# Snow shovel attachment for a split-boom power head

**Who needs it and why**
- Households that already own a battery power head for garden tools and have steps, decks and short paths to clear.
- A wheeled snow blower is too big for these places, and lifting snow by hand hurts backs.

**What it is**
- A powered snow shovel: a small snow-throwing head without wheels or motor, on a tube that plugs into the power head. The user slides it along the ground with the tube at 30 to 45 degrees to the ground.

**Goals**
- Clear a path at least 270 mm wide, in snow 150 mm deep, in one pass.
- Throw the snow at least 6 m.
- Steer the throw at least 25 degrees to each side, by hand in gloves; the setting must hold against the snow.
- Whatever wears on the ground must be replaceable at home with ordinary hand tools.

**Limits**
- Mass: 5.5 kg at most.
- Size: 400 mm wide and 1.1 m long at most.

**Must fit the power head**
- Tube: 25.4 mm outside, with an 8.5 mm square window for the coupler's pawl, centred 15 mm from the tube's end.
- Drive: 5.1 mm square, ending level with the tube.
- Input: up to 12,000 rpm and 1 kW, clockwise seen from the power head, which cuts out at 1.5 N m.

**Loads and surroundings**
- 150 N across the tube at its coupling end, from any side.
- 150 N on the edge that meets the ground.
- Jams up to the cut-out, without damage.
- Snow, melt water and grit; -20 to +40 °C.

**Business**
- 50,000 a year.
- Middle price: cost matters, but it must outlast several winters.
- Processes and suppliers are open.

---

## What the snow and the power head ask for

- **Speed.** Without air drag, a 6 m throw at 45 degrees needs √(9.81 × 6) = 7.7 m/s. Snow slips on the blades and slows in the air, so I aim for about twice that.
- **Torque.** 1 kW at 12,000 rpm is 0.8 N m. A jam gives 1.5 N m.
- **Boom.** 150 N at the coupling, 0.77 m above the gearbox's feet, gives 115 N m there.

## Decisions

**1. One auger gathers and throws.** A separate impeller would throw further, but it adds a rotor, a drive and a housing to a hand-held tool. The auger is 153 mm in diameter and 276 mm long. Opposite-handed flights feed the middle, where two paddles 88 mm wide fling the snow up a curved back and along a hood. Bevelled side lips widen the path to 305 mm.

**2. The head rides on a scraper.** Its edge lies 68 mm behind and 65 mm below the auger's axis. The auger then clears the ground by 16 mm at 30 degrees and 18.5 mm at 45 degrees, and its top is at least 169 mm up. The scraper is a separate HDPE part on seven screws.

**3. The drive goes round the auger's left end.** A gearbox in the auger's middle would be shorter, but a bevel box about 47 mm long there takes more than half of the paddles' width. So the shaft comes down to a bevel box above the curved back, a cross shaft runs left (seen from the front), and a belt drives the auger. The shafts are 118 mm apart: one pair of spur gears would need wheels of about 131 and 105 mm in a sealed case, and a chain needs oil. A six-rib PJ belt runs dry.

**4. The 5:1 reduction is split.** In the belt alone, a 38 mm pulley needs a 190 mm partner, wider than the 166 mm side wall round the auger. In the bevels alone, a 30 mm pinion needs a 150 mm wheel. Instead:
- A planetary stage in the boom gives 4:1: sun 21, planets 21 and ring 63 teeth, module 0.8. Each planet's needle bearing carries 2 × 0.8 / (3 × 0.0084) = 63 N from the teeth at full power.
- The bevel pair is 1:1 and runs at only 3,000 rpm.
- The belt gives about 1.25:1.

The auger turns at 2,400 rpm. Its flights reach 19 m/s, its paddles 17 m/s.

**5. Metal holds the bevel mesh.** The cross shaft's left bearing is 150 mm from the mesh. Carried by a polypropylene wall, it would shift 150 × 0.00015 × 40 = 0.9 mm between 20 and -20 °C. So the die-cast bevel box has an arm that reaches through the left wall and holds this bearing. Eight feet, spread over 126 × 62 mm, carry the boom. Fore and aft, 115 N m pulls each screw of one row with 115 / (4 × 0.062) = 464 N, if all four share it evenly.

**6. The auger's bearings allow for a plastic housing.** The left 6201 bearing is held by a circlip; the right one floats 1.5 mm off its shoulder. From 20 to 40 °C the 310 mm between the holders' flanges grows 310 × 0.00015 × 20 = 0.9 mm, which the float takes up. In frost the bearing slides the other way.

**7. Torque enters the auger through steel.** A 13 mm hexagon shaft would press its corners into the plastic. A 24 mm hexagon driver in each end spreads the load: about 12 MPa if one end takes a whole 7.5 N m jam.

**8. The long shaft gets three bushes.** An 8 mm shaft held only at its ends whirls at about 3,100 rpm. One bush halfway raises that to about 12,400 rpm, right at running speed. Three bushes in rubber mounts leave spans of about 180 mm at most, good for about 30,000 rpm on stiff supports. The main tube has a 2 mm wall and the stub tube below the gear case 3 mm; both see about 100 MPa under the side load.

**9. Vanes steer the snow.** A turning chute squeezes the stream into a duct, which wet snow clogs. Three vanes under the hood, joined by a link, swing 30 degrees each way. A sprung dial locks them in seven positions, 10 degrees apart. Pushing it 6.5 mm, against 18 to 27 N, frees its lugs.

**10. A sprung roller tensions the belt.** It presses on the back of the slack run. A 13 mm spanner on the lever's hub swings it away for a belt change. At its stop the spring pulls it back with about 4.5 N m; if the spanner slipped, the roller would snap onto the fingers at the belt. So one of the belt cover's screws locks the lever there. It goes through the lever's short end into a boss on the housing, 28 mm from the pivot and clear of the spanner, and takes about 4.5 / 0.028 = 160 N. With the spanner back on the hub, the screw comes out again and closes the cover.

## Making it at 50,000 a year

- **Housing, covers, auger, vanes, dial:** injection-moulded impact polypropylene, with even walls near 3 mm and draft. The housing needs a slide for each side dish, the auger one for each half of its bore.
- **Scraper:** moulded HDPE. **Spindle:** moulded acetal. **End sleeve:** moulded nylon.
- **Large pulley and roller:** glass-filled nylon, moulded over a steel hub and a ball bearing.
- **Bevel box, box plate, gear cases, holders, lever:** die-cast aluminium with stock on the seats, which are then machined.
- **Spur gears, carrier, drivers, sleeves, pulley hub, small pulley:** pressed and sintered, so shapes are plain along one axis. The small pulley's grooves are turned.
- **Bevel gears:** metal injection moulded and case-hardened; grinding the hub's end sets the mesh.
- **Shafts:** turned and milled bar. **Tubes:** sawn 6061-T6.
- **Link and wear plate:** stamped. **Springs:** coiled stainless wire. **Bushes:** sintered bronze in moulded rubber mounts.
- **Bought:** sealed ball bearings 6201, 6900 and 608, needle bearings, belt, pins, clips and screws.

## Putting it together

1. Push the vanes up through the hood; add link and spindle.
2. Build the bevel box on the bench with both shafts and the stub tube. Slide its arm through the left wall and screw down its feet.
3. Hold the auger between the walls, fit the bearing holders and pass the shaft through.
4. Fit bearings, pulleys, idler and belt.
5. Add dial, covers and scraper.
6. Clamp the lower gear case to the stub tube, lay in the gears and grease them.
7. Close the upper case with the drive shaft in it, then slide on the tube with its bushes and clamp it.

## Check against the brief

- **Path 270 mm:** met, 305 mm between the lips and about 297 mm at the scraper's edge.
- **Snow 150 mm deep:** met in height as held; clearing it in one pass is to be tested. The hood at the mouth is at least 204 mm above the ground. Measured along the tube, edge to hood is only 145 mm, so a steeply held tool takes less.
- **Throw 6 m:** to be tested. A power head under 10,000 rpm brings the flights below 16 m/s.
- **Steering 25 degrees:** the vanes swing 30 degrees; how far the throw follows them, the notches' hold against heavy snow and use in gloves are to be tested.
- **Wear part:** met, seven cross-head screws from below.
- **Mass 5.5 kg:** met, 4.6 kg.
- **Size:** met, 363 mm wide and about 955 mm long.
- **Coupling:** tube, window and square are as given, but the end sleeve stands 5 mm beyond the tube; whether the coupler has room for it is to be tested. If not, it must end level with the tube.
- **12,000 rpm, clockwise:** the auger turns the right way; the shaft's whirl speed in its rubber mounts has to be worked out.
- **150 N across the tube:** away from their holes the tubes see about 100 MPa, and 6061-T6 yields at about 240 MPa. The peaks at the holes are still to be calculated, as is the load on the foot screws nearest the tube, which exceeds the even 464 N. The castings' joints and the foot screws' hold in plastic are to be tested.
- **150 N on the edge:** missed. I estimate that only 0.3 mm stays between scraper and auger if the load is spread evenly; a single stone bends the scraper further, into the auger. Before release, scraper and ledge must be stiffened until they stay clear with all 150 N on one spot. Their thickness, ribs and material have to be worked out for that load, then tested; the model still has the ones that bend too far.
- **Jams:** to be tested as a whole. There is no shear pin or clutch, so the cut-out is the protection. The motor's momentum adds a peak that must be worked out first.
- **-20 to +40 °C:** the bearing float suffices on paper; toughness in frost is to be tested.
- **Snow, melt water and grit:** not shown. The ball bearings are sealed, but the belt's room needs a seal and a drain, which the model lacks.
- **Price:** not costed.
- **Several winters:** open; the life of belt, gears and bushes (5 m/s at the shaft) needs a calculation, then a test.

Other weak spots: the gap to the curved back is 3.5 mm at the flights' tips but 8 mm at their inner ends and about 12 mm at the paddles, so some snow stays behind. The belt cover has no seal, and the gears have no grease nipples. Until the lever's locking screw is in, only the spanner holds the idler back, so fingers must stay off the belt. This hazard remains until the lever gets a catch that engages by itself at its stop.

design.py (build123d, millimetres) builds the pieces and their assembly, and ends with product, the parts list, where each made piece names the folder of its shop programs. Its other words: bodies: what moves as one, the first standing still; joins: how the copies of a body hold; joints: a tree, each at 0 in the pose drawn; flexible: thin and springy; stops: copies that meet at the end of a range; loops: pins that close a linkage; couples: gears, screws, belts and cables; springs: their two ends; order: each copy with the way it comes from, and how far; show: about six seconds of the product at work; stands: false if it is held, hung or bolted down; mounted: what a wall, door or bench holds; planet: wheels on a carrier; part_of: the larger machine; in_place: wound, tied or threaded where it sits; yearly: how many are made in a year; spec: the ratings, loads, sizes and flows of such a product. Part 1 of 2:

FILE: design.py
"""Snow shovel attachment for a split-boom power head.

Sizes are in the head's frame: origin in the middle of the auger, x along the auger, z along the tube, hood toward -y.
Drive: shaft in the tube, planetary stage 4:1, bevel pair 1:1, ribbed belt 1.25:1, auger. 12,000 rpm become 2,400.
The shaft turns clockwise seen from the power head; the auger's front then moves downward.
"""

from functools import cache
from math import acos, asin, atan, atan2, cos, degrees, dist, hypot, pi, radians, sin, tan

from build123d import *


X, Y, Z = Vector(1, 0, 0), Vector(0, 1, 0), Vector(0, 0, 1)
LEAN = 9  # the tube leans back
WALL, SKIN, DRAFT, GAP = 3, 2.5, 0.6, 0.2  # housing wall, cover wall, usual draft, play between mouldings
BOSS_D, PILOT_D, SCREW_HOLE, WELL_D = 8.4, 3.3, 4.6, 9.5  # for 4.2 thread-forming screws
STOCK = 0.4  # on machined faces of die castings

# Housing
SCROLL_R = 80
RING_R = SCROLL_R + WALL
INNER_X, FLOOR_X, LIP_X, SIDE_X = 142, 145.3, 152.5, 163  # side wall: inner face, floor of its dish, lip, rim
SIDE_DRAFT, FRONT_LEAN = 0.55, 1
CORNER = (-RING_R / cos(radians(FRONT_LEAN)) - RING_R * tan(radians(FRONT_LEAN)), RING_R)
BELT_CORNERS = (CORNER, (-18, 162), (52, 162), (77, 136))
HOOD_Y, HOOD_X, WING_Y, WING_X, CHEEK_Y = -235, 102, -172, 168, -128
CHEEK_FOOT, CHEEK_BEVEL = (-87, 35), 7
FIELD_Z, FIELD_R, FIELD_FLARE = 88, 37.5, 27  # recess in which the vanes swing
DECK_Z = FIELD_Z + WALL
LEDGE_Y, SCRAPER_PITCH = 101, 42
SCRAPER_SCREWS = [(k * SCRAPER_PITCH, 90) for k in range(-3, 4)]
GUSSET_XS = [x + side * SCRAPER_PITCH / 4 for x, _ in SCRAPER_SCREWS for side in (-1, 1)]
SCRAPER_T, SCRAPER_TURN, SCRAPER_RAKE, SCRAPER_RAMP, SCRAPER_LAND = 4, 25, 11, 31, 0.8
HORN_X, HEEL_RELIEF = 148, 2  # the scraper's ends lie on the side walls; between them it has room to give
END_GUSSET_X = 144  # ties the ledge to the side wall
FLATTEST = 29  # the edge is the head's lowest point down to this angle between tube and ground

# Vanes and dial
VANE_Y, VANE_PITCH, SWING = -127, 70, 30
VANE_XS = (-VANE_PITCH, 0, VANE_PITCH)
PAD_W, PAD_FRONT, PAD_R, PAD_H = 50, 79, 35, 7
FIN = [(-102, 0), (-101.8, -8), (-80, -66), (33, -61), (PAD_R - 1, 0)]
FIN_T = 4.2
CRANK, POST_D, POST_H = 38, 10, 12.2
LINK_W, LINK_T, LINK_R = 20, 2, 9
DIAL_R, DIAL_TOP, DIAL_BAND_R, DIAL_BAND_Z, DIAL_Z = 38, 162, 41.5, 131, 114
POINTER = [(-6, -40.5), (6, -40.5), (9.5, -36), (6, 24), (-6, 24), (-9.5, -36)]
LUG_H, NOTCH_STEP, PUSH = 5.7, 10, 6.5
LUG = [(2.4, 0), (2.2, 4), (0.1, LUG_H)]  # half its width in degrees, and height: steep flanks that lock, a point that finds the notch
NOTCH = [(4.9, 0), (2.7, 1.8), (2.5, LUG_H)]
SPINDLE_D, SPLINE_D, SPLINE_W, SPINDLE_FLANGE, ARM_W, SOCKET_Z = 15.5, 22, 3.5, 30, 15, 125
SPINDLE_Z = FIELD_Z + POST_H
DIAL_SPRING = dict(wire=1.8, outer=27, active_coils=4, free_length=35, fitted_length=SOCKET_Z - SPINDLE_Z - SKIN)

# Covers
NOSE_SLOPE, WING_Z, VALLEY_Z, RIDGE_Z, VALLEY_X, RIDGE_X = 37, 119, 126, 135, 59, 87
HUMP_Z, TURRET_Z, BACK_Y, SKIRT_Z = 153, 195, 79, 36
BADGE = [(-48, 5), (48, 5), (58, 20), (58, 47), (-58, 47), (-58, 20)]
DIMPLE_X, DIMPLE_Y, DIMPLE = 66, 33, (8, 14)  # beside the badge
TOP_SCREWS = [(side * x, y, z) for x, y, z in ((40, -185, 109), (146, -162, 103), (120, -45, 103), (105, 60, 80)) for side in (-1, 1)]
TRAY_X, BELT_FACE_X, END_FACE_X, DOME_SLOPE = 178, 191, 172, 42
TUNNEL = [(78, 10), (74, 135), (51, 159), (-14, 159), (-58, 40)]
ANCHOR = (67, -8)  # the idler spring hooks round this screw boss
BELT_SCREWS = [(-72, 0, 181), (-25, -67.5, 181), (55, -46, 181), (-70, 70, 174), (-6, 147, 181), (53, 144, 181), (*ANCHOR, SIDE_X + SKIN)]
END_SCREW_R, END_SCREW_X = 70, 166.5

# Auger
AUGER_R, AUGER_X, DISC_R, HUB_AF, PADDLE_X, PADDLE_R = 76.5, 138, 72, 20, 44, 68
CUP_R, CUP_X, SHROUD_X, SHROUD_Z, RIB_X = 23.5, 118, 120, 60, 95
FLIGHT_T, FLIGHT_START, FLIGHT_RATE, FLIGHT_TURN = 2.8, 16, 2, 270  # degrees from the front; degrees a mm at the outer end
PADDLE = [(-HUB_AF / 2, 0), (-HUB_AF / 2, 31), (-4, 35), (-7, PADDLE_R)]  # its working face
SHELVES = ((8.7, 21), (50, 14))  # ribs behind a paddle: height, reach; the inner one lies on the hub
SHAFT_AF, HEX_X, SLEEVE_D, SLEEVE_L, DRIVER_AF = 13, 129, 18, 8, 24
DRIVER_X = CUP_X + WALL

# Bearings and shafts
BIG, MID, SMALL = (12, 32, 10), (10, 22, 6), (8, 22, 7)  # ball bearings 6201, 6900 and 608: bore, outside, width
BIG_FLATS, SMALL_FLATS, MID_SQUARE, HUB_D, PLAY = 10, 6.2, 8.1, 12.3, 0.1
TIGHT, EASY = 0.005, 0.01  # a bearing is pressed on one ring at most, so that frost cannot pinch it
BIG_SEAT, SMALL_SEAT, CASE_SEAT = BIG[1] + EASY, SMALL[1] + EASY, SMALL[1] - EASY  # H7, H7 and K7
CLIP_D, CLIP_T, GROOVE_W = 6, 0.7, 0.75  # DIN 6799
CIRCLIP_D, CIRCLIP_T, CIRCLIP_GROOVE = 33.7, 1.2, 1.3  # DIN 472
BEARING_X, FLOAT = HEX_X + SLEEVE_L, 1.5
HOLDER_X, HOLDER_D, HOLDER_BOLT_R, HOLDER_TURN = 155, 39, 25.5, 30
PULLEY_X, PULLEY_END_X, SHAFT_END_X = BEARING_X + BIG[2] + SLEEVE_L, 176, 174.5
SHAFT_RIGHT_X, END_TAP = BEARING_X + FLOAT + BIG[2] - 1, 14

# Belt drive: ISO 9982 section PJ
CROSS = (35, 113)
BELT_X, RIBS, RIB_PITCH, RIB_DEPTH, RIB_ROOT, RIB_ANGLE, BELT_T = 171, 6, 2.34, 2, 0.5, 40, 1.6
LARGE_R, SMALL_R, SMALL_HUB_R, SMALL_RECESS_R, PULLEY_W, FLANGE_H = 24, 19, SLEEVE_D / 2, 11, 17, 1.5
LEVER_PIVOT, LEVER_ANGLE, LEVER_ARM, LEVER_TAIL, LEVER_BACK = (-38, 38), 33.7, 39, 56, 25
LOCK_ARM, LOCK_HOLE = 28, 5.5  # for a belt change, a screw of the belt cover locks the lever's short end to the housing
LEVER_X, LEVER_T, LEVER_W, TAIL_W, LEVER_HUB, SPANNER = 156, 5, 13, 9, (-2.7, 19), 13
ROLLER_R = 22  # the belt may be bent backward round 40 mm at the least
PIN_D, PIN_L, PIN_X, PEG_D = 6, 45, 143.4, 6
HOOK_X, HOOK_COLLAR = 155, (13, 9.2)  # both hooks of the idler spring stay inboard of this, so that its coils clear roller and belt

# Bevel box, about the point where its shafts cross
BEVEL_MODULE, BEVEL_TEETH, BEVEL_FACE = 1.5, 20, 7
BEVEL_SHAFT_END, BEVEL_NOSE, BEVEL_TOE, BEVEL_BACK, BEVEL_HUB = 7, 9, 11.5, 17, 24.5  # along a gear's axis
BOX_R, BOX_LEFT, BOX_RIGHT, BOX_NECK, BOX_SCREW_Z = 26, -15, BEVEL_HUB, 60, 48
ARM_X, ARM_R, ARM_END_D, ARM_SEAT_X = -22, 18, HOLDER_D - 0.7, PULLEY_X - BIG[2]  # the arm reaches through the left wall
FOOT_XS, FOOT_Y, FOOT_DROP = [-42 * k for k in range(4)], 31, 16
FEET = [(x, side * FOOT_Y) for x in FOOT_XS for side in (-1, 1)]
SPIGOT_D, EAR_D, EAR_YS = 47, 10, (-29.5, 29.5)

# Gear case, from the face where its halves meet
CASE_Z, CASE_R, CASE_RIM, NECK_R, LUG_R, LUG_D, CASE_LUG_H = 280, 32, 11, 15.5, 36, 11, 7.7
LUG_ANGLES = (90, 210, 330)
CLAMP_Y, CLAMP_X, CLAMP_D, SLIT, LOCATOR_X = 16.8, 11.5, 9.5, 1.5, 17.5
UPPER = dict(seat=7.5, room=8, bearing=12, width=SMALL[2], neck=57, clamp=52, slit=40, locator=33, bead=(2.8, 36), hand=1)
LOWER = dict(seat=3, room=8.7, bearing=16, width=MID[2], neck=58, clamp=33, slit=26, locator=52, bead=(4, 24), hand=-1)
MODULE, SUN_TEETH, RING_TEETH, RING_D, KEY_R, BACKLASH = 0.8, 21, 63, 58, 1.2, 0.08
PLANET_TEETH = (RING_TEETH - SUN_TEETH) // 2
ORBIT, GEAR_W, WEAR_T = MODULE * (SUN_TEETH + PLANET_TEETH) / 2, 10, 0.5
NEEDLES, SHIM = (5, 9, 9), (5, 10, 0.5)  # needle bearing HK 0509 and shim DIN 988: bore, outside, width
PLANET_PIN, PIN_SEAT, PLANET_BORE, CARRIER_D, CARRIER_T, SHORT_SHAFT_D = NEEDLES[0], 4.98, NEEDLES[1] - 0.01, 46, 5, 12
CARRIER_Z = -LOWER["seat"] - GAP

# Tube: mates with a 1 inch split-boom coupler with a 5.1 square drive; the coupler's sprung pawl drops into the window
TUBE_D, TUBE_WALL, TUBE_TOP, WINDOW, WINDOW_Z = 25.4, 2, 867, 8.5, 852
STUB_WALL, STUB_FIT = 3, 25.2
CLAMP_BORE = TUBE_D + PLAY
SQUARE, SQUARE_L, TIP, TIP_L = 5.1, 25, 2.7, 4  # its pointed tip turns it into the socket
TUBE_BORE = TUBE_D - 2 * TUBE_WALL
TUBE_Z, SHAFT_Z = CASE_Z + UPPER["bearing"] + SMALL[2], CASE_Z - LOWER["seat"] - 2
STUB_Z, STUB_TOP = CROSS[1] + BEVEL_HUB + MID[2], CASE_Z - LOWER["bearing"] - MID[2]
BUSH_D, BUSH_L, BUSH_ZS = 12, 12, (470, 640, 810)


def polar(radius, angle, centre=(0, 0)):
    return centre[0] + radius * cos(radians(angle)), centre[1] + radius * sin(radians(angle))


def slope(angle):
    return tan(radians(angle))


def on(at, way):
    """The place of a round part at a point, with its z along way."""
    return Plane(at, z_dir=way).location


def peg(at, way, d, length, draft=DRAFT):
    """A boss, pin or hole that narrows by its draft as it goes."""
    if not draft:
        return Solid.make_cylinder(d / 2, length, Plane(at, z_dir=way))
    return Solid.make_cone(d / 2, d / 2 - length * slope(draft), length, Plane(at, z_dir=way))


def outline(points, inset=0, radius=0):
    with BuildSketch() as sketch:
        Polygon(*points, align=None)
        if radius:
            fillet(sketch.vertices(), radius)
        if inset:
            offset(amount=-inset, kind=Kind.INTERSECTION)
    return sketch.face()


def oblong(width, height, at=(0, 0), radius=0):
    return Pos(*at) * outline([(i * width / 2, j * height / 2) for i, j in ((-1, -1), (1, -1), (1, 1), (-1, 1))], radius=radius)


def hexagon(flats, radius=0):
    return outline([polar(flats / 2 / cos(pi / 6), angle) for angle in range(0, 360, 60)], radius=radius)


def two_flats(d, flats):
    with BuildSketch() as sketch:
        Circle(d / 2)
        Rectangle(d + 1, flats, mode=Mode.INTERSECT)
    return sketch.face()


def four_flats(d, flats):
    with BuildSketch() as sketch:
        Circle(d / 2)
        Rectangle(flats, flats, mode=Mode.INTERSECT)
    return sketch.face()


def prism(face, z0, z1, draft=0):
    """An outline (x, y) drawn from z0 to z1, narrowing by its draft."""
    face, rise = face if face.normal_at().Z > 0 else -face, Z * abs(z1 - z0)
    solid = Solid.extrude_taper(face, rise, draft) if draft else Solid.extrude(face, rise)
    return Pos(0, 0, z0) * (solid if z1 > z0 else solid.mirror(Plane.XY))


def across(face, x0, x1, draft=0):
    """The same for an outline (y, z) drawn from x0 to x1."""
    return Plane.YZ.location * prism(face, x0, x1, draft)


def turned(*points):
    """A profile (r, z) revolved about z; a third number rounds that corner."""
    with BuildSketch() as profile:
        Polygon(*[p[:2] for p in points], align=None)
        for r, z, radius in (p for p in points if p[2:]):
            fillet(profile.vertices().sort_by_distance((r, z, 0))[0], radius)
    return Solid.revolve(Plane.XZ.location * profile.face(), 360, Axis.Z).fix()


def ruled(rails):
    """A solid between smooth rails, each a list of points."""
    curves = [Edge.make_spline(rail, parameters=list(range(len(rail)))) for rail in rails]
    sides = [Face.make_surface_from_curves(a, b) for a, b in zip(curves, curves[1:] + curves[:1])]
    return Solid(Shell(sides + [Face(Wire.make_polygon([rail[end] for rail in rails])) for end in (0, -1)])).fix()


def cog(half, inner, outer):
    """A radial tooth along x, from half its profile (degrees, z)."""
    profile = half + [(-a, z) for a, z in half[::-1]]
    return Solid.make_loft([Wire.make_polygon([(r, r * slope(a), z) for a, z in profile]) for r in (inner, outer)], ruled=True)


def ring(outside, bore, length):
    with BuildPart() as part:
        with BuildSketch():
            Circle(outside / 2)
            Circle(bore / 2, mode=Mode.SUBTRACT)
        extrude(amount=length)
    return part.part


# ---------------------------------------------------------------- housing

ROLLER = polar(LEVER_ARM, LEVER_ANGLE, LEVER_PIVOT)
TAIL = polar(LEVER_TAIL, LEVER_ANGLE, LEVER_PIVOT)
LEVER_STOP = polar((LEVER_W + BOSS_D) / 2, LEVER_ANGLE + LEVER_BACK + 90, polar(22, LEVER_ANGLE + LEVER_BACK, LEVER_PIVOT))
LEVER_LOCK = polar(-LOCK_ARM, LEVER_ANGLE + LEVER_BACK, LEVER_PIVOT)  # under the hole in the lever's short end when it is at its stop
SHAFT_ENDS = [(1, (0, 0)), (-1, (0, 0)), (-1, CROSS)]  # where shafts pass the side walls
HOLDER_SCREWS = [(side, polar(HOLDER_BOLT_R, HOLDER_TURN + a)) for side in (1, -1) for a in (0, 120, 240)]
END_SCREWS = [(*polar(END_SCREW_R, 180 + a), END_SCREW_X) for a in range(0, 360, 72)]
SIDE_SCREWS = {-1: BELT_SCREWS, 1: END_SCREWS}
HOOD = [(-HOOD_X, HOOD_Y), (HOOD_X, HOOD_Y), (WING_X, WING_Y), (WING_X, CHEEK_Y), (-WING_X, CHEEK_Y), (-WING_X, WING_Y)]


def side_outline(side, inset=0):
    """The ring round the auger, drawn out to the hood's corner and, on the left, over the belt."""
    corners = BELT_CORNERS if side < 0 else (CORNER,)
    front, back = (polar(RING_R, degrees(atan2(z, y) + way * acos(RING_R / hypot(y, z)))) for (y, z), way in ((corners[0], 1), (corners[-1], -1)))
    with BuildSketch() as sketch:
        with BuildLine():
            Polyline(back, *corners[::-1], front)
            ThreePointArc(front, (0, -RING_R), back)
        make_face()
        if inset:
            offset(amount=-inset, kind=Kind.INTERSECTION)
    return sketch.face()


def under_scroll(radius, floor=0):
    """The outline (y, z) of all that lies inside the curved back, under the hood or below floor."""
    with BuildSketch() as sketch:
        Circle(radius)
        add([oblong(400, 400, (-200, radius - 200)), oblong(800, 300, (0, floor - 150))])
    return sketch.face()


def lip(side, inset=0):
    """Bevels a side wall's front and bottom, so that it steers snow inward."""
    radius = RING_R + BELT_FACE_X - LIP_X - inset
    corner = Rot(0, 0, FRONT_LEAN) * oblong(400, 400, (200 - radius, 200 - radius), radius)
    return across(corner, side * BELT_FACE_X, side * (INNER_X - 3), 45)


def cheek(side, inset=0):
    """The bevelled gusset between ring and hood; with inset, the pocket in it."""
    (y, z), top = CHEEK_FOOT, (CHEEK_Y, SCROLL_R)
    run = Vector(0, top[0] - y, top[1] - z)
    normal = run.cross(X * (LIP_X - INNER_X) - X.cross(run).normalized() * CHEEK_BEVEL).normalized()
    normal = Vector(-side * abs(normal.X), -abs(normal.Y), -abs(normal.Z))
    with BuildPart() as part:
        if inset:
            add(across(outline([(y + 2 * WALL, z - 2 * WALL), (CORNER[0] + WALL, RING_R), (CHEEK_Y - 2.5, RING_R)], inset), side * SIDE_X, side * FLOOR_X, 1))
        else:
            add(across(outline([(y, z), (y + 15, z), (y + 15, RING_R), (CHEEK_Y, RING_R), top]), side * (INNER_X - 1.5), side * SIDE_X))
        split(bisect_by=Plane(Vector(side * LIP_X, y, z) - normal * inset, z_dir=normal), keep=Keep.BOTTOM)
    return part.part


@cache
def dish(side):
    """The hollow outside of a side wall, with the holes for bearing holders and bevel box."""
    with BuildPart() as part:
        add(across(side_outline(side, WALL), side * SIDE_X, side * FLOOR_X, 1))
        behind_cheek = across(oblong(40, 60, (-RING_R, CHEEK_FOOT[1] + 35)), side * SIDE_X, side * INNER_X, 2)
        add(lip(side, WALL * 2**0.5).fuse(behind_cheek), mode=Mode.INTERSECT)
        add([peg((side * (FLOOR_X + 1), *centre), X * -side, HOLDER_D - 0.1, 7, 1.5) for s, centre in SHAFT_ENDS if s == side])
        add(cheek(side, WALL))
    return part.part


def field(grow=0):
    """The scalloped recess under the hood."""
    r = FIELD_R + grow
    cusp = VANE_Y + (r * r - VANE_PITCH**2 / 4) ** 0.5
    heel = polar(r, FIELD_FLARE, (VANE_PITCH, VANE_Y))
    toe = polar(150, FIELD_FLARE - 90, heel)
    with BuildSketch() as sketch:
        with BuildLine():
            ThreePointArc(heel, (VANE_PITCH, VANE_Y + r), (VANE_PITCH / 2, cusp))
            Polyline((0, toe[1]), toe, heel)
            mirror(about=Plane.YZ)
            ThreePointArc((VANE_PITCH / 2, cusp), (0, VANE_Y + r), (-VANE_PITCH / 2, cusp))
        make_face()
    return prism(sketch.face(), SCROLL_R, DECK_Z if grow else FIELD_Z, 8)


def crank_slot(x, width):
    """The arc in which a vane's crank post swings; its ends are the stops."""
    ends = SWING - degrees(2 * GAP / CRANK)
    with BuildSketch() as sketch:
        SlotArc(Edge.make_circle(CRANK, start_angle=270 - ends, end_angle=270 + ends), width)
    return Pos(x, VANE_Y) * sketch.face()


def pivot_bores():
    return [peg((x, VANE_Y, FIELD_Z), Z, POST_D + 2 * GAP, POST_H) for x in VANE_XS]


def scraper_pilots():
    return [peg((x, y, 0), Z, PILOT_D, 14.5) for x, y in SCRAPER_SCREWS]


def scroll_top(y):
    return (RING_R**2 - max(y, 0) ** 2) ** 0.5


def side_wall(side):
    with BuildPart() as wall:
        add(across(side_outline(side), side * (INNER_X - 1.5), side * SIDE_X))
        add(lip(side), mode=Mode.INTERSECT)
        add(cheek(side))
        if side < 0:  # above the curved back the wall leans the other way
            above = prism(oblong(2 * INNER_X + 1.5, 400), 165, 0, SIDE_DRAFT).cut(across(under_scroll(RING_R), -SIDE_X, SIDE_X))
            add(above, mode=Mode.SUBTRACT)
    return wall.part

def make_housing():
    feet = [(x, CROSS[0] + y, CROSS[1] - FOOT_DROP) for x, y in FEET]
    bosses = [(x, y, z - SKIN, BOSS_D, PILOT_D) for x, y, z in TOP_SCREWS] + [(*foot, 10, 3.8) for foot in feet]
    with BuildPart() as housing:
        # curved back
        with BuildSketch(Plane.YZ):
            with BuildLine():
                back = CenterArc((0, 0), RING_R, 90, degrees(asin(WALL / RING_R)) - 90)
                Polyline(back @ 1, (LEDGE_Y, WALL), (LEDGE_Y, 0), (CHEEK_Y - 2, 0), (CHEEK_Y - 2, RING_R), back @ 0)
            make_face()
        extrude(amount=INNER_X - 1.5, both=True)
        add([side_wall(side) for side in (-1, 1)])
        # hood
        add(prism(oblong(2 * SIDE_X, 16, (0, CHEEK_Y + 6)), SCROLL_R, RING_R))
        hood = prism(outline(HOOD), SCROLL_R, DECK_Z, 2)
        add(hood.cut(prism(outline(HOOD, WALL), DECK_Z, RING_R, 2)))
        add(field(WALL) & hood.fuse(prism(oblong(2 * INNER_X, 60, (0, CHEEK_Y + 20)), SCROLL_R, DECK_Z)))
        # bosses for top cover, bevel box and scraper
        add([peg((x, y, z), -Z, d, z - scroll_top(y + d / 2) + 1, -DRAFT) for x, y, z, d, _ in bosses])
        add([peg((x, y, WALL), Z, BOSS_D + 0.3, 14) for x, y in SCRAPER_SCREWS])
        add(across(outline([(RING_R - 1, 0), (LEDGE_Y, 0), (LEDGE_Y, WALL), (RING_R - 1, WALL)]), -HORN_X, HORN_X))
        gusset = across(outline([(SCROLL_R, 1), (LEDGE_Y - 1, 1), (LEDGE_Y - 1, WALL + 1), (82, 34.5), (74, 34.5)]), -HORN_X, HORN_X)
        add([prism(oblong(2.6, 60, (x, 90)), 1, 35, DRAFT) & gusset for x in (-END_GUSSET_X, *GUSSET_XS, END_GUSSET_X)])
        for y, top in {foot[1:] for foot in feet}:
            base, low, high = scroll_top(y + 2), scroll_top(y) + 2, top - 2
            dip = [(FOOT_XS[2] - 6, high), (FOOT_XS[2] - 14, low), (FOOT_XS[3] + 14, low), (FOOT_XS[3] + 6, high)]  # clears a well of the top cover
            fin = outline([(-INNER_X - 1, base), (70, base), (70, low), (8, high), *dip, (-INNER_X - 1, high)])
            add(prism(oblong(400, 2.8, (0, y)), base, top, DRAFT) & Plane.XZ.location * prism(fin, -100, 100))
        add([prism(oblong(2.6, 2 * FOOT_Y - 4, (x, CROSS[0])), 45, RING_R - 1, DRAFT) for x in FOOT_XS])
        room = across(under_scroll(SCROLL_R), -SIDE_X, SIDE_X) & prism(oblong(2 * (INNER_X + 90 * slope(SIDE_DRAFT)), 500), -90, RING_R, SIDE_DRAFT)
        add([room, field()], mode=Mode.SUBTRACT)
        floors = [DECK_Z if y < CHEEK_Y and abs(x) < HOOD_X else scroll_top(y - 2) for x, y, *_ in bosses]
        add([peg((x, y, z), -Z, pilot, z - floor, 0.5) for (x, y, z, _, pilot), floor in zip(bosses, floors)], mode=Mode.SUBTRACT)
        # bearings and crank slots of the vanes
        add([peg((x, VANE_Y, DECK_Z), Z, POST_D + 5.5, POST_H - WALL - GAP) for x in VANE_XS])
        add([prism(crank_slot(x, POST_D + 6), DECK_Z, FIELD_Z + POST_H - LINK_T - GAP, 1) for x in VANE_XS])
        add([prism(crank_slot(x, POST_D + 4 * GAP + 0.2), FIELD_Z + POST_H, FIELD_Z, 0.5) for x in VANE_XS], mode=Mode.SUBTRACT)
        add(pivot_bores() + scraper_pilots(), mode=Mode.SUBTRACT)
        # side dishes, with bosses for holders, covers and idler
        add([dish(side) for side in (-1, 1)], mode=Mode.SUBTRACT)
        posts = [(side, at, HOLDER_X) for side, at in HOLDER_SCREWS] + [(-1, LEVER_STOP, LEVER_X + LEVER_T)]
        posts += [(side, (y, z), x - SKIN) for side, screws in SIDE_SCREWS.items() for y, z, x in screws]
        add([peg((side * x, *at), X * -side, BOSS_D, x - FLOOR_X, -DRAFT) & lip(side, 1) for side, at, x in posts])
        seat, lock = LEVER_X + LEVER_HUB[0] - GAP, LEVER_X - 2 * GAP
        add([peg((-x, *at), X, 2 * PIN_D, x - FLOOR_X, -1) for x, at in ((seat, LEVER_PIVOT), (lock, LEVER_LOCK))])
        add([peg((side * x, *at), X * -side, PILOT_D, x - FLOOR_X + (1 if hypot(*at) < 60 or at[1] > RING_R else -1.5), 0.5) for side, at, x in posts], mode=Mode.SUBTRACT)
        add([peg((-PIN_X, *LEVER_PIVOT), -X, PIN_D - PLAY, 12, 0), peg((-lock, *LEVER_LOCK), X, PILOT_D, lock - FLOOR_X + 1, 0.5)], mode=Mode.SUBTRACT)
    return housing.part


SCRAPER_HEEL = polar(SCROLL_R + HEEL_RELIEF, -SCRAPER_TURN)
SCRAPER_EDGE = polar(SCRAPER_RAMP, -90 - SCRAPER_RAKE, SCRAPER_HEEL)


def make_scraper():
    back, corner = polar(SCRAPER_T, -SCRAPER_TURN, SCRAPER_HEEL), (SCROLL_R + SCRAPER_T - 0.5, -SCRAPER_T)
    land = polar(SCRAPER_LAND, -SCRAPER_RAKE, SCRAPER_EDGE)
    ground = lambda length: polar(length, 90 - FLATTEST, land)  # bevel and ribs stay above this line
    bevel, skid = ground(10), ground(63)
    with BuildPart() as scraper:
        with BuildSketch(Plane.YZ):
            with BuildLine():
                TangentArc((SCROLL_R, 0), SCRAPER_HEEL, tangent=(0, -1))
                Polyline(SCRAPER_HEEL, SCRAPER_EDGE, land, bevel, back)
                TangentArc(corner, back, tangent=(-slope(1), -1))
                Polyline(corner, (LEDGE_Y - 0.1, -SCRAPER_T), (LEDGE_Y, 0), (SCROLL_R, 0))
            make_face()
        extrude(amount=SIDE_X, both=True)
        gusset = across(outline([(SCROLL_R + 2, -1), polar(SCROLL_R + 2, -12), polar(2, 180 - SCRAPER_TURN, back), polar(1, 180, bevel), skid, (LEDGE_Y - 0.5, -1)]), -INNER_X, INNER_X)
        ribs = [(x, 3.8) for x in GUSSET_XS[1:-1]] + [(side * (INNER_X - 3.5), 5) for side in (-1, 1)]  # the end ribs back the horns
        add([prism(oblong(thick, 70, (x, 80)), 0, -62, DRAFT) & gusset for x, thick in ribs])
        horns = prism(oblong(2 * HORN_X, 300), SCRAPER_HEEL[1], -70, -DRAFT).cut(peg((-SIDE_X, 0, 0), X, 2 * (RING_R + GAP), 2 * SIDE_X, 0))
        add(prism(oblong(2 * (INNER_X - 0.3), 300), 0, -70, -SIDE_DRAFT).fuse(horns), mode=Mode.INTERSECT)
        add([peg((x, y, 0), -Z, SCREW_HOLE, SCRAPER_T, -1) for x, y in SCRAPER_SCREWS], mode=Mode.SUBTRACT)
    return scraper.part


# ---------------------------------------------------------------- covers


def faceted(facets, inset):
    """A block cut down by facets (point, bearing, slope), the same left and right."""
    with BuildPart() as body:
        with Locations((0, -50, 100)):
            Box(400, 500, 240)
        for (x, y, z), bearing, tilt in facets:
            nx, ny = polar(sin(radians(tilt)), bearing)
            for side in (1, -1) if x else (1,):
                normal = Vector(side * nx, ny, cos(radians(tilt)))
                split(bisect_by=Plane(Vector(side * x, y, z) - normal * inset, z_dir=normal), keep=Keep.BOTTOM)
    return body.part


def top_form(inset=0):
    """The top cover's wings, ridges, hump and turret; with inset, the room under them."""
    slant = -degrees(atan2(WING_X - HOOD_X, WING_Y - HOOD_Y))
    edges = [((0, HOOD_Y), -90), ((WING_X, WING_Y), slant), ((WING_X, WING_Y), 0)]
    skirt = [((*at, DECK_Z), bearing, 88) for at, bearing in edges]
    nose = [((*at, DECK_Z + 2), bearing, NOSE_SLOPE) for at, bearing in edges]
    back = [((0, BACK_Y, SKIRT_Z), 90, 88.5), ((0, BACK_Y - 3, 128), 90, 55)]
    flank = [((SIDE_X - 2, 0, DECK_Z), 0, 88.5)]
    roof = lambda z: [((0, 0, z), 0, 0)]
    valley = [((0, 0, VALLEY_Z), 0, 180), ((VALLEY_X, 0, VALLEY_Z), 0, 135), ((0, -65, VALLEY_Z), 90, 135)]
    with BuildPart() as form:
        add(faceted(skirt[:2] + nose[:1] + back + roof(RIDGE_Z) + [((RIDGE_X, 0, RIDGE_Z), 0, 70)], inset))
        add(faceted(valley, -inset), mode=Mode.SUBTRACT)
        add(faceted(skirt + nose + roof(WING_Z) + [((0, CHEEK_Y, DECK_Z), 90, 88)], inset))
        add(faceted(flank + nose[2:] + back + roof(WING_Z) + [((0, CHEEK_Y - 10, DECK_Z), -90, 88)], inset))
        add(faceted(flank + back + roof(HUMP_Z) + [((0, 0, HUMP_Z), -90, 50), ((INNER_X, 0, HUMP_Z), 0, 65)], inset))
        add(peg((0, CROSS[0], RIDGE_Z - 5), Z, 68 - 2 * inset, TURRET_Z - RIDGE_Z + 5 - inset, 9.5))
    return form.part


@cache
def top_outside():
    """The same with the badge recess, its two dimples and the screw wells."""
    nose = Plane((0, HOOD_Y, DECK_Z + 2), x_dir=X, z_dir=(0, -sin(radians(NOSE_SLOPE)), cos(radians(NOSE_SLOPE))))
    with BuildPart() as form:
        add(top_form())
        add(nose.location * prism(outline(BADGE), 0.5, -0.8, 45), mode=Mode.SUBTRACT)
        dimple = Solid.make_loft([Pos(0, 0, z) * oblong(DIMPLE[0] + 2 * z, DIMPLE[1] + 2 * z, radius=3.5 + z).outer_wire() for z in (0.5, -0.8)], ruled=True)
        add([nose.location * Pos(side * DIMPLE_X, DIMPLE_Y) * dimple for side in (-1, 1)], mode=Mode.SUBTRACT)
        add([peg(at, Z, WELL_D, 90, -DRAFT) for at in TOP_SCREWS], mode=Mode.SUBTRACT)
    return form.part


def make_top_cover():
    collar = DIAL_BAND_R + 0.5
    with BuildPart() as cover:
        add(top_form(SKIN))
        add([peg((x, y, z - SKIN), Z, WELL_D + 2 * SKIN, 90, -DRAFT) for x, y, z in TOP_SCREWS], mode=Mode.SUBTRACT)
        room = cover.part
        add(top_outside().cut(room), mode=Mode.REPLACE)
        # its rim follows the housing
        add(across(under_scroll(RING_R + GAP, SKIRT_Z), -200, 200), mode=Mode.SUBTRACT)
        add(prism(oblong(400, 200, (0, CHEEK_Y + 0.5 - 100)), 0, DECK_Z + GAP), mode=Mode.SUBTRACT)
        add(across(side_outline(-1, -GAP), 1.5 - INNER_X, -200), mode=Mode.SUBTRACT)
        # collars round the tube and, notched for its lugs, round the dial
        add(peg((0, CROSS[0], TURRET_Z - 1), -Z, TUBE_D + 5.5, 10))
        add(peg((0, VANE_Y, VALLEY_Z - 1), -Z, 2 * (collar + WALL), VALLEY_Z - 1 - DIAL_Z))
        add([peg((0, CROSS[0], TURRET_Z - 12), Z, TUBE_D + 0.6, 13), peg((0, VANE_Y, DIAL_Z), Z, 2 * collar + 0.3, 20)], mode=Mode.SUBTRACT)
        notch = Pos(0, 0, DIAL_Z) * cog(NOTCH, collar - 1, collar + WALL + 2)
        add([Pos(0, VANE_Y) * Rot(0, 0, side + a) * notch for side in (0, 180) for a in range(-SWING, SWING + 1, NOTCH_STEP)], mode=Mode.SUBTRACT)
        add([peg(at, -Z, SCREW_HOLE, SKIN, 0) for at in TOP_SCREWS], mode=Mode.SUBTRACT)
    return cover.part


def side_form(side, inset=0):
    """A side cover's tray and dome, on the left with the tunnel over the belt; with inset, the room in them."""
    base, face, radius = (TRAY_X, BELT_FACE_X, SCROLL_R + 0.5) if side < 0 else (SIDE_X, END_FACE_X, SCROLL_R - 1)
    radius += inset * (slope(DOME_SLOPE) - 1 / cos(radians(DOME_SLOPE)))
    with BuildPart() as form:
        add(peg((side * (base - inset), 0, 0), X * side, 2 * radius, face - base, DOME_SLOPE))
        if side < 0:
            add(across(side_outline(side, inset), -SIDE_X, inset - base, 1.5))
            add(across(outline(TUNNEL, 0.8 * inset, 8), inset - base, inset - face, 14))
        elif not inset:
            add(across(side_outline(side, WALL + 2 * GAP), base - SKIN, base))
    return form.part


@cache
def side_outside(side):
    return side_form(side).cut(*[peg((side * x, y, z), X * side, WELL_D, 30, -1) for y, z, x in SIDE_SCREWS[side]])


def make_side_cover(side):
    with BuildPart() as room:
        add(side_form(side, SKIN))
        add([peg((side * (x - SKIN), y, z), X * side, WELL_D + 2 * SKIN, 35, -1) for y, z, x in SIDE_SCREWS[side]], mode=Mode.SUBTRACT)
    with BuildPart() as cover:
        add(side_outside(side))
        add(room.part, mode=Mode.SUBTRACT)
        add([peg((side * x, y, z), X * -side, SCREW_HOLE, SKIN, 0) for y, z, x in SIDE_SCREWS[side]], mode=Mode.SUBTRACT)
        if side < 0:  # carries the outer end of the idler's pin
            seat = LEVER_X + LEVER_HUB[1] + 2 * GAP
            add(peg((-seat, *LEVER_PIVOT), -X, PIN_D + 4.5, BELT_FACE_X - 1 - seat, -DRAFT))
            add(peg((-seat, *LEVER_PIVOT), -X, PIN_D + 0.5, BELT_FACE_X - 2 - seat, 0.5), mode=Mode.SUBTRACT)
            # a collar round the anchor boss holds the spring's hook down
            add(peg((-SIDE_X, *ANCHOR), X, HOOK_COLLAR[0], SIDE_X - HOOK_X))
            add(peg((-SIDE_X, *ANCHOR), X, HOOK_COLLAR[1], SIDE_X - HOOK_X, -DRAFT), mode=Mode.SUBTRACT)
    return cover.part


def make_belt_cover():
    return make_side_cover(-1)


def make_end_cover():
    return make_side_cover(1)


# ---------------------------------------------------------------- vanes and dial


def make_vane():
    with BuildSketch() as pad:
        Circle(PAD_R)
        add(oblong(PAD_W + 2, PAD_FRONT, (0, -PAD_FRONT / 2)))
        Rectangle(PAD_W, 200, mode=Mode.INTERSECT)
        fillet(pad.vertices().group_by(Axis.Y)[0], 16)
        fillet([v for v in pad.vertices() if abs(v.X) > PAD_W / 2 - 0.1 and v.Y > 0], 12)
    with BuildSketch() as hollow:
        add(pad.sketch)
        offset(amount=-WALL)
    floor = SKIN - PAD_H
    with BuildPart() as vane:
        add(prism(pad.face(), -GAP, -PAD_H, 28))
        add(prism(oblong(FIN_T, 300), -GAP, -70, DRAFT) & across(outline(FIN), -FIN_T, FIN_T))
        add(prism(hollow.face(), 0, floor, 28), mode=Mode.SUBTRACT)
        # pivot post and crank post
        add([peg((0, y, floor), Z, POST_D + 0.15, POST_H - floor, 0.5) for y in (0, -CRANK)])
        add([peg((0, y, POST_H), -Z, PILOT_D, POST_H - floor, 0.5) for y in (0, -CRANK)], mode=Mode.SUBTRACT)
    return vane.part


def make_link():
    with BuildPart() as link:
        with BuildSketch():
            RectangleRounded(2 * VANE_PITCH + LINK_W, LINK_W, LINK_R)
            with Locations([(x, 0) for x in VANE_XS]):
                Circle(POST_D / 2 + PLAY, mode=Mode.SUBTRACT)
        extrude(amount=LINK_T)
    return link.part


SPINDLE_H = DIAL_TOP - SKIN - PUSH - SPINDLE_Z


def splined(grow, z0, z1):
    """A round with four keys, narrowing from z0 to z1."""
    keys = prism(oblong(SPLINE_D + 2 * grow, SPLINE_W + 2 * grow), z0, z1, 0.5)
    return peg((0, 0, z0), Z * (z1 - z0), SPINDLE_D + 2 * grow, abs(z1 - z0), 0.5).fuse(Rot(0, 0, 45) * keys, Rot(0, 0, -45) * keys)


def make_spindle():  # its arm is screwed on both posts of the middle vane
    with BuildPart() as spindle:
        with BuildSketch():
            Circle(SPINDLE_FLANGE / 2)
            Polygon((-ARM_W / 2, -CRANK), (ARM_W / 2, -CRANK), (SPINDLE_FLANGE / 2 - 1, 0), (1 - SPINDLE_FLANGE / 2, 0), align=None)
            with Locations((0, -CRANK)):
                Circle(ARM_W / 2)
            with Locations((0, 0), (0, -CRANK)):
                Circle(SCREW_HOLE / 2, mode=Mode.SUBTRACT)
        extrude(amount=SKIN)
        add(splined(0, SKIN, SPINDLE_H))
        add(peg((0, 0, SKIN), Z, WELL_D, SPINDLE_H, -0.5), mode=Mode.SUBTRACT)
    return spindle.part


def dial_form(inset=0):
    band, top = DIAL_BAND_Z - DIAL_Z - inset, DIAL_TOP - DIAL_Z - inset
    rim, body = DIAL_BAND_R - inset, DIAL_R - inset
    with BuildPart() as form:
        add(turned((0, 0), (rim, 0), (rim - 0.2, band), (body, band), (body - 0.5, top - 1), (body - 1.5, top), (0, top)))
        add(prism(outline(POINTER, inset), band - 1, top + (0 if inset else 2), DRAFT))
    return form.part


def make_dial():
    band, socket, top = DIAL_BAND_Z - DIAL_Z, SOCKET_Z - DIAL_Z, DIAL_TOP - DIAL_Z
    play = GAP - (SOCKET_Z - SPINDLE_Z - SKIN - PUSH) * slope(0.5)  # the socket follows the spindle's draft
    with BuildPart() as dial:
        add(dial_form())
        add([Rot(0, 0, a) * cog(LUG, DIAL_BAND_R - 1, DIAL_BAND_R + 4) for a in (0, 180)])
        add(dial_form(SKIN), mode=Mode.SUBTRACT)
        add([peg((*polar(DIAL_R + 7, a), band), Z, 15.5, top, -1) for a in range(-45, 226, 45)], mode=Mode.SUBTRACT)
        add(splined(SKIN, top - 1, socket))
        add(splined(play, socket, top - SKIN), mode=Mode.SUBTRACT)
    return dial.part


def make_dial_spring():
    return ring(DIAL_SPRING["outer"], DIAL_SPRING["outer"] - 2 * DIAL_SPRING["wire"], DIAL_SPRING["fitted_length"])


# ---------------------------------------------------------------- auger

HUB_TOP = HUB_AF / 2 / cos(pi / 6)
FIN_X = CUP_X - 18  # where a flight's root has come down from the cup to the hub


def flight_turn(x):
    """How far round from the front a left flight is at x, and its degrees a mm: the lead shortens toward the middle."""
    run, span = x + AUGER_X, AUGER_X - PADDLE_X
    gain = (FLIGHT_TURN - FLIGHT_START - FLIGHT_RATE * span) / span**2
    return FLIGHT_START + FLIGHT_RATE * run + gain * run**2, FLIGHT_RATE + 2 * gain * run


def flight_edge(x, edge):
    """Rim and root of a flight's section at x: its trailing (1) or leading (-1) edge, or its middle (0)."""
    # the root rides on top of cup or hub, so that the flight draws from a two-part mould
    turn, rate = flight_turn(x)
    y, z = polar(AUGER_R + 2, 180 - turn - edge * rate * FLIGHT_T / 2)
    up, back = polar(edge * FLIGHT_T / 2, turn)
    reach = HUB_TOP + (CUP_R - HUB_TOP) * min(max((-x - FIN_X) / (CUP_X - FIN_X), 0), 1) - 1.8
    return (x, y, z), (x, back, up + (z + up) / (1 + ((z + up) / reach) ** 10) ** (1 / 10))


def auger_sweep(inset=0):
    """The round that the auger sweeps."""
    half = [(0, AUGER_X), (DISC_R + 1 - inset, AUGER_X), (AUGER_R - inset, SHROUD_X), (AUGER_R - inset, RIB_X), (DISC_R - inset, PADDLE_X + 2)]
    return Rot(0, 90, 0) * turned(*half, *[(r, -x) for r, x in half[::-1]])


def auger_bore():
    # the left half of the tapered hexagon bore, with the pocket for the driver and the hollow of the cup
    mouth = SHAFT_AF + GAP + 2 * HEX_X * slope(0.5)
    with BuildPart() as bore:
        add(peg((-AUGER_X, 0, 0), X, 2 * (CUP_R - SKIN), AUGER_X - DRIVER_X, 1))
        add(across(Rot(0, 0, 30) * hexagon(DRIVER_AF + 2 * WALL), -DRIVER_X, -HEX_X, 1), mode=Mode.SUBTRACT)
        add(across(Rot(0, 0, 30) * hexagon(DRIVER_AF + GAP), -HEX_X, -DRIVER_X, 0.5))
        add(across(Rot(0, 0, 30) * hexagon(mouth), -HEX_X, 0, 0.5))
    return bore.part


def web(points, x, thick=3.6):
    """A plate (y, z) across the auger, thickest in the middle."""
    edge = thick / 2 - 80 * slope(DRAFT)
    lens = outline([(x - edge, -80), (x + edge, -80), (x + thick / 2, 0), (x + edge, 80), (x - edge, 80), (x - thick / 2, 0)])
    return across(outline(points), x - thick, x + thick) & prism(lens, -80, 80)

@cache
def make_auger():
    stations = [x - AUGER_X for x in range(AUGER_X - PADDLE_X + 1)]
    rails = [[flight_edge(x, edge)[end] for x in stations] for edge, end in ((1, 0), (1, 1), (-1, 1), (-1, 0))]
    face = WALL - AUGER_X
    rim, root = (end[1:] for end in flight_edge(face, 0))
    with BuildPart() as disc:  # half an end disc, from one flight to the other
        add(peg((-AUGER_X, 0, 0), X, 2 * DISC_R, 2 * WALL, 0))
        add(across(outline([rim, root, (-root[0], -root[1]), (-rim[0], -rim[1]), (90, -rim[1]), (90, 90), (rim[0], 90)]), -AUGER_X, 0), mode=Mode.INTERSECT)
        split(bisect_by=Plane((face, 0, 0), z_dir=(1, slope(DRAFT), 0)), keep=Keep.BOTTOM)
    with BuildPart() as shroud:  # closes the wedge between disc and flight
        with BuildSketch(Plane.XZ):
            Polygon((-AUGER_X, 23), (face - 0.8, 26), (-SHROUD_X - 0.5, SHROUD_Z), (-AUGER_X, SHROUD_Z), align=None)
        extrude(amount=AUGER_R + 2)
        add(auger_sweep(FLIGHT_T), mode=Mode.SUBTRACT)
        shelf = across(outline([(-50, SHROUD_Z - 3.5), (15, SHROUD_Z - 2.8), (15, SHROUD_Z - 1.1), (-50, SHROUD_Z - 0.4)]), -AUGER_X, 0)
        add(shelf & prism(outline([(1 - AUGER_X, -46), (-SHROUD_X - 1, -46), (-SHROUD_X - 3, 15), (1 - AUGER_X, 15)]), 0, AUGER_R))
    with BuildPart() as quarter:  # one flight and what belongs to it
        add([ruled(rails), disc.part, shroud.part])
        with BuildSketch(Plane.XZ):
            Polygon((-CUP_X - 1, 9), (-FIN_X + 2, 9), (-FIN_X + 2, HUB_TOP - 1), (-CUP_X - 1, CUP_R - 0.2), align=None)
        extrude(amount=2, both=True)
        add(web([(0, 8), (9, 4), (15, 12), polar(42, 180 - flight_turn(-RIB_X)[0] + 5)], -RIB_X, 2.6))
    with BuildPart() as paddle:
        behind = [(y + WALL, z) for y, z in PADDLE[::-1]]
        add(across(outline(PADDLE + behind[:2] + [(behind[2][0], 29.5), (behind[3][0], SHELVES[0][0] + 1.4), (-3, SHELVES[0][0] + 1.3), (HUB_AF / 2, HUB_TOP / 2), (HUB_AF / 2, 0)]), -PADDLE_X, PADDLE_X))
        for z, reach in SHELVES:
            add(across(outline([(-3, z - 1.3), (reach, z - 1), (reach, z + 1), (-3, z + 1.3)]), -PADDLE_X, PADDLE_X))
        add([web([(-3, SHELVES[1][0]), (SHELVES[1][1] - 1, SHELVES[1][0]), (-3, PADDLE_R - 1), (-5, PADDLE_R - 1)], x * PADDLE_X / 2, 2.2) for x in (-1, 1)])
        add([web([(-11, -2), (0, -2), (22, 10), (16, 52), (8, 79), (-8, 79), (-11, 31)], x * PADDLE_X) for x in (-1, 1)])
    with BuildPart() as half:
        add([quarter.part, Rot(180, 0, 0) * quarter.part, across(Rot(0, 0, 30) * hexagon(HUB_AF, 4), -CUP_X - 1, -PADDLE_X)])
        add(Rot(0, -90, 0) * turned((0, AUGER_X), (CUP_R, AUGER_X), (CUP_R, CUP_X + 0.5), (0, CUP_X - 1.5)))
    with BuildPart() as auger:
        add([paddle.part, Rot(180, 0, 0) * paddle.part])
        add([half.part, half.part.mirror(Plane.YZ)])
        add(auger_sweep(), mode=Mode.INTERSECT)
        add(web([(-79, -79), (79, -79), (79, 79), (-79, 79)], 0) & peg((-5, 0, 0), X, 2 * AUGER_R, 10, 0))
        add([auger_bore(), auger_bore().mirror(Plane.YZ)], mode=Mode.SUBTRACT)
    return auger.part


# ---------------------------------------------------------------- shafts


def shaft(steps, grooves=(), flats=()):
    """A shaft along z: steps (diameter, from, to), clip grooves (from), flats (across, from, to, turn)."""
    with BuildPart() as part:
        add([peg((0, 0, z0), Z, d, z1 - z0, 0) for d, z0, z1 in steps])
        add([Pos(0, 0, z) * ring(20, CLIP_D, GROOVE_W) for z in grooves], mode=Mode.SUBTRACT)
        for width, z0, z1, turn in flats:
            add([Rot(0, 0, turn + a) * prism(oblong(20, 6, (0, width / 2 + 3)), z0, z1) for a in (0, 180)], mode=Mode.SUBTRACT)
    return part.part


def end_hole(z, way):
    """M6 in a shaft's end."""
    return on((0, 0, z), way) * turned((0, 0), (3, 0), (3, END_TAP), (2.5, END_TAP), (2.5, END_TAP + 3), (0, END_TAP + 4.5))


def square(size, z0, z1):
    return [(size, z0, z1, turn) for turn in (0, 90)]


PULLEY_FLATS = [(BIG_FLATS, PULLEY_X - 1, SHAFT_END_X, 0)]
AUGER_JOURNAL, DRIVE_D = BIG[0] - EASY, SMALL[0] - EASY
CROSS_SHAFT_D, CROSS_GROOVE = 15, -BEVEL_HUB - SMALL[2] - PLAY - GROOVE_W
CROSS_END = -BEVEL_HUB - SMALL[2] - 3
CROSS_STEPS = [(SMALL[0] + TIGHT, CROSS_END, -BEVEL_HUB), (MID[0], -BEVEL_HUB, -BEVEL_NOSE), (BIG[0], -BEVEL_NOSE, BEVEL_SHAFT_END),
               (CROSS_SHAFT_D, BEVEL_SHAFT_END, ARM_SEAT_X), (BIG[0] + TIGHT, ARM_SEAT_X, PULLEY_X), (BIG[0] - 0.04, PULLEY_X, SHAFT_END_X)]
CROSS_FLATS = square(MID_SQUARE, -BEVEL_HUB, -BEVEL_NOSE) + PULLEY_FLATS
BEVEL_GROOVE = BEVEL_NOSE - GROOVE_W - PLAY
SHORT_TOP, SHORT_END = STUB_TOP - CROSS[1] - 1, SHAFT_Z - 1 - CROSS[1]
CARRIER_HUB = (16, LOWER["bearing"] - 0.5 + CARRIER_Z)  # its diameter, and how far it reaches down
SHORT_STEPS = [(MID[0] + TIGHT, BEVEL_SHAFT_END, STUB_Z - CROSS[1]), (SHORT_SHAFT_D, STUB_Z - CROSS[1], SHORT_TOP), (MID[0] - EASY, SHORT_TOP, SHORT_END)]
SHORT_FLATS = square(MID_SQUARE, BEVEL_SHAFT_END, BEVEL_HUB + GAP) + square(MID_SQUARE, CASE_Z + CARRIER_Z - CARRIER_HUB[1] - CROSS[1], SHORT_END)
DRIVE_L, DRIVE_GROOVES = TUBE_TOP - SHAFT_Z, (CASE_Z - LOWER["seat"] - GROOVE_W - SHAFT_Z, TUBE_Z - SHAFT_Z)
DRIVE_FLATS = [(SMALL_FLATS, 0, DRIVE_GROOVES[1] - SMALL[2], 0), *square(SQUARE, DRIVE_L - SQUARE_L, DRIVE_L)]


def make_auger_shaft():
    with BuildPart() as part:
        add(shaft([(AUGER_JOURNAL, -SHAFT_RIGHT_X, SHAFT_END_X)], flats=PULLEY_FLATS))
        add(prism(hexagon(SHAFT_AF), -HEX_X - FLOAT, HEX_X))
        add([end_hole(-SHAFT_RIGHT_X, Z), end_hole(SHAFT_END_X, -Z)], mode=Mode.SUBTRACT)
    return part.part


def make_auger_driver():
    """Takes the torque from the shaft into each end of the auger."""
    with BuildPart() as driver:
        extrude(hexagon(DRIVER_AF, 1), HEX_X - DRIVER_X, Z)
        extrude(hexagon(SHAFT_AF + PLAY), HEX_X - DRIVER_X, Z, mode=Mode.SUBTRACT)
    return driver.part


def make_cross_shaft():
    with BuildPart() as part:
        add(shaft(CROSS_STEPS, [CROSS_GROOVE], CROSS_FLATS))
        add(end_hole(SHAFT_END_X, -Z), mode=Mode.SUBTRACT)
    return part.part


def make_short_shaft():
    return shaft(SHORT_STEPS, [BEVEL_GROOVE], SHORT_FLATS)


def make_drive_shaft():
    with BuildPart() as part:
        add(shaft([(DRIVE_D, 0, DRIVE_L)], DRIVE_GROOVES, DRIVE_FLATS))
        flank = outline([(SQUARE / 2, DRIVE_L - TIP_L), (SQUARE, DRIVE_L), (TIP / 2, DRIVE_L)])
        add([Rot(0, 0, a) * across(flank, -SQUARE, SQUARE) for a in range(0, 360, 90)], mode=Mode.SUBTRACT)
    return part.part


def make_sleeve():
    return ring(SLEEVE_D, BIG[0] + PLAY, SLEEVE_L)


# ---------------------------------------------------------------- belt drive

HOLDER_SEAT = BEARING_X - HOLDER_X
CIRCLIP_Z = HOLDER_SEAT + BIG[2]


def holder_casting():
    bottom, bore = HOLDER_SEAT - SKIN, BIG[1] / 2
    with BuildPart() as holder:
        with BuildSketch():
            Circle(HOLDER_D / 2 + 2)
            with PolarLocations(HOLDER_BOLT_R / 2, 3):
                SlotCenterToCenter(HOLDER_BOLT_R, 11)
            with PolarLocations(HOLDER_BOLT_R, 3):
                Circle(SCREW_HOLE / 2, mode=Mode.SUBTRACT)
        extrude(amount=WALL)
        cup = HOLDER_D / 2
        add(turned((0, 1), (cup + 1.5, 1), (cup + 1.5, 0), (cup, 0, 0.8), (cup - 0.55, bottom, 1.5), (0, bottom)))
        seat, mouth = HOLDER_SEAT + STOCK, CIRCLIP_Z + 4
        add(turned((0, bottom), (12.8, bottom), (13, seat), (bore - 0.8, seat, 0.8), (bore - 0.25, mouth), (bore + 0.5, mouth + 1), (bore + 1, WALL), (0, WALL)), mode=Mode.SUBTRACT)
    return holder.part


def make_holder():
    with BuildPart() as holder:
        add(holder_casting())
        add([peg((0, 0, HOLDER_SEAT), Z, BIG_SEAT, 30, 0), peg((0, 0, CIRCLIP_Z), Z, CIRCLIP_D, CIRCLIP_GROOVE, 0)], mode=Mode.SUBTRACT)
    return holder.part


RIB_ZS = [(k - (RIBS - 1) / 2) * RIB_PITCH for k in range(RIBS)]


def rib_line(radius, depth=RIB_DEPTH):
    """The vee grooves of a pulley, or with less depth the ribs of the belt."""
    mouth = RIB_ROOT / 2 + RIB_DEPTH * slope(RIB_ANGLE / 2)
    root = mouth - depth * slope(RIB_ANGLE / 2)
    return [point for z in RIB_ZS for point in ((radius, z - mouth), (radius - depth, z - root), (radius - depth, z + root), (radius, z + mouth))]


HUB_ENDS = (PULLEY_X - BELT_X, PULLEY_END_X - BELT_X)  # from the middle of the belt
HUB_HEX = (-PULLEY_W / 2 + 2, HUB_ENDS[1] - 3)


def make_pulley_hub():
    with BuildPart() as hub:
        add(peg((0, 0, HUB_ENDS[0]), Z, SLEEVE_D, HUB_ENDS[1] - HUB_ENDS[0], 0))
        add(prism(hexagon(SLEEVE_D + 3), *HUB_HEX))
        add(prism(two_flats(BIG[0] + PLAY, BIG_FLATS + PLAY), *HUB_ENDS), mode=Mode.SUBTRACT)
    return hub.part


def make_large_pulley():
    w, r, top = PULLEY_W / 2, LARGE_R, HUB_ENDS[1] - 0.5
    flange = [(r, w - 1.2), (r + FLANGE_H, w - 1), (r + FLANGE_H, w), (r - 4, w), (r - 4.2, 1.5)]
    with BuildPart() as pulley:
        add(turned(*[(a, -z) for a, z in flange[::-1]], *rib_line(r), *flange, (14, 1.5), (13.9, top), (SLEEVE_D / 2, top), (SLEEVE_D / 2, -w), (13.8, -w), (14, -1.5)))
        add(prism(hexagon(SLEEVE_D + 3), *HUB_HEX), mode=Mode.SUBTRACT)
    return pulley.part


def small_pulley_blank():
    w, r = PULLEY_W / 2, SMALL_R + FLANGE_H
    with BuildPart() as blank:
        add(turned((0, HUB_ENDS[0]), (SMALL_HUB_R, HUB_ENDS[0]), (SMALL_HUB_R, -w), (r, -w), (r, w), (SMALL_RECESS_R, w), (SMALL_RECESS_R, HUB_ENDS[1]), (0, HUB_ENDS[1])))
        add(prism(two_flats(BIG[0] + PLAY, BIG_FLATS + PLAY), *HUB_ENDS), mode=Mode.SUBTRACT)
    return blank.part


BELT_ROOM = PULLEY_W / 2 - 1.2


def make_small_pulley():
    with BuildPart() as pulley:
        add(small_pulley_blank())
        add(turned((30, -BELT_ROOM), (SMALL_R, -BELT_ROOM), *rib_line(SMALL_R), (SMALL_R, BELT_ROOM), (30, BELT_ROOM)), mode=Mode.SUBTRACT)
    return pulley.part
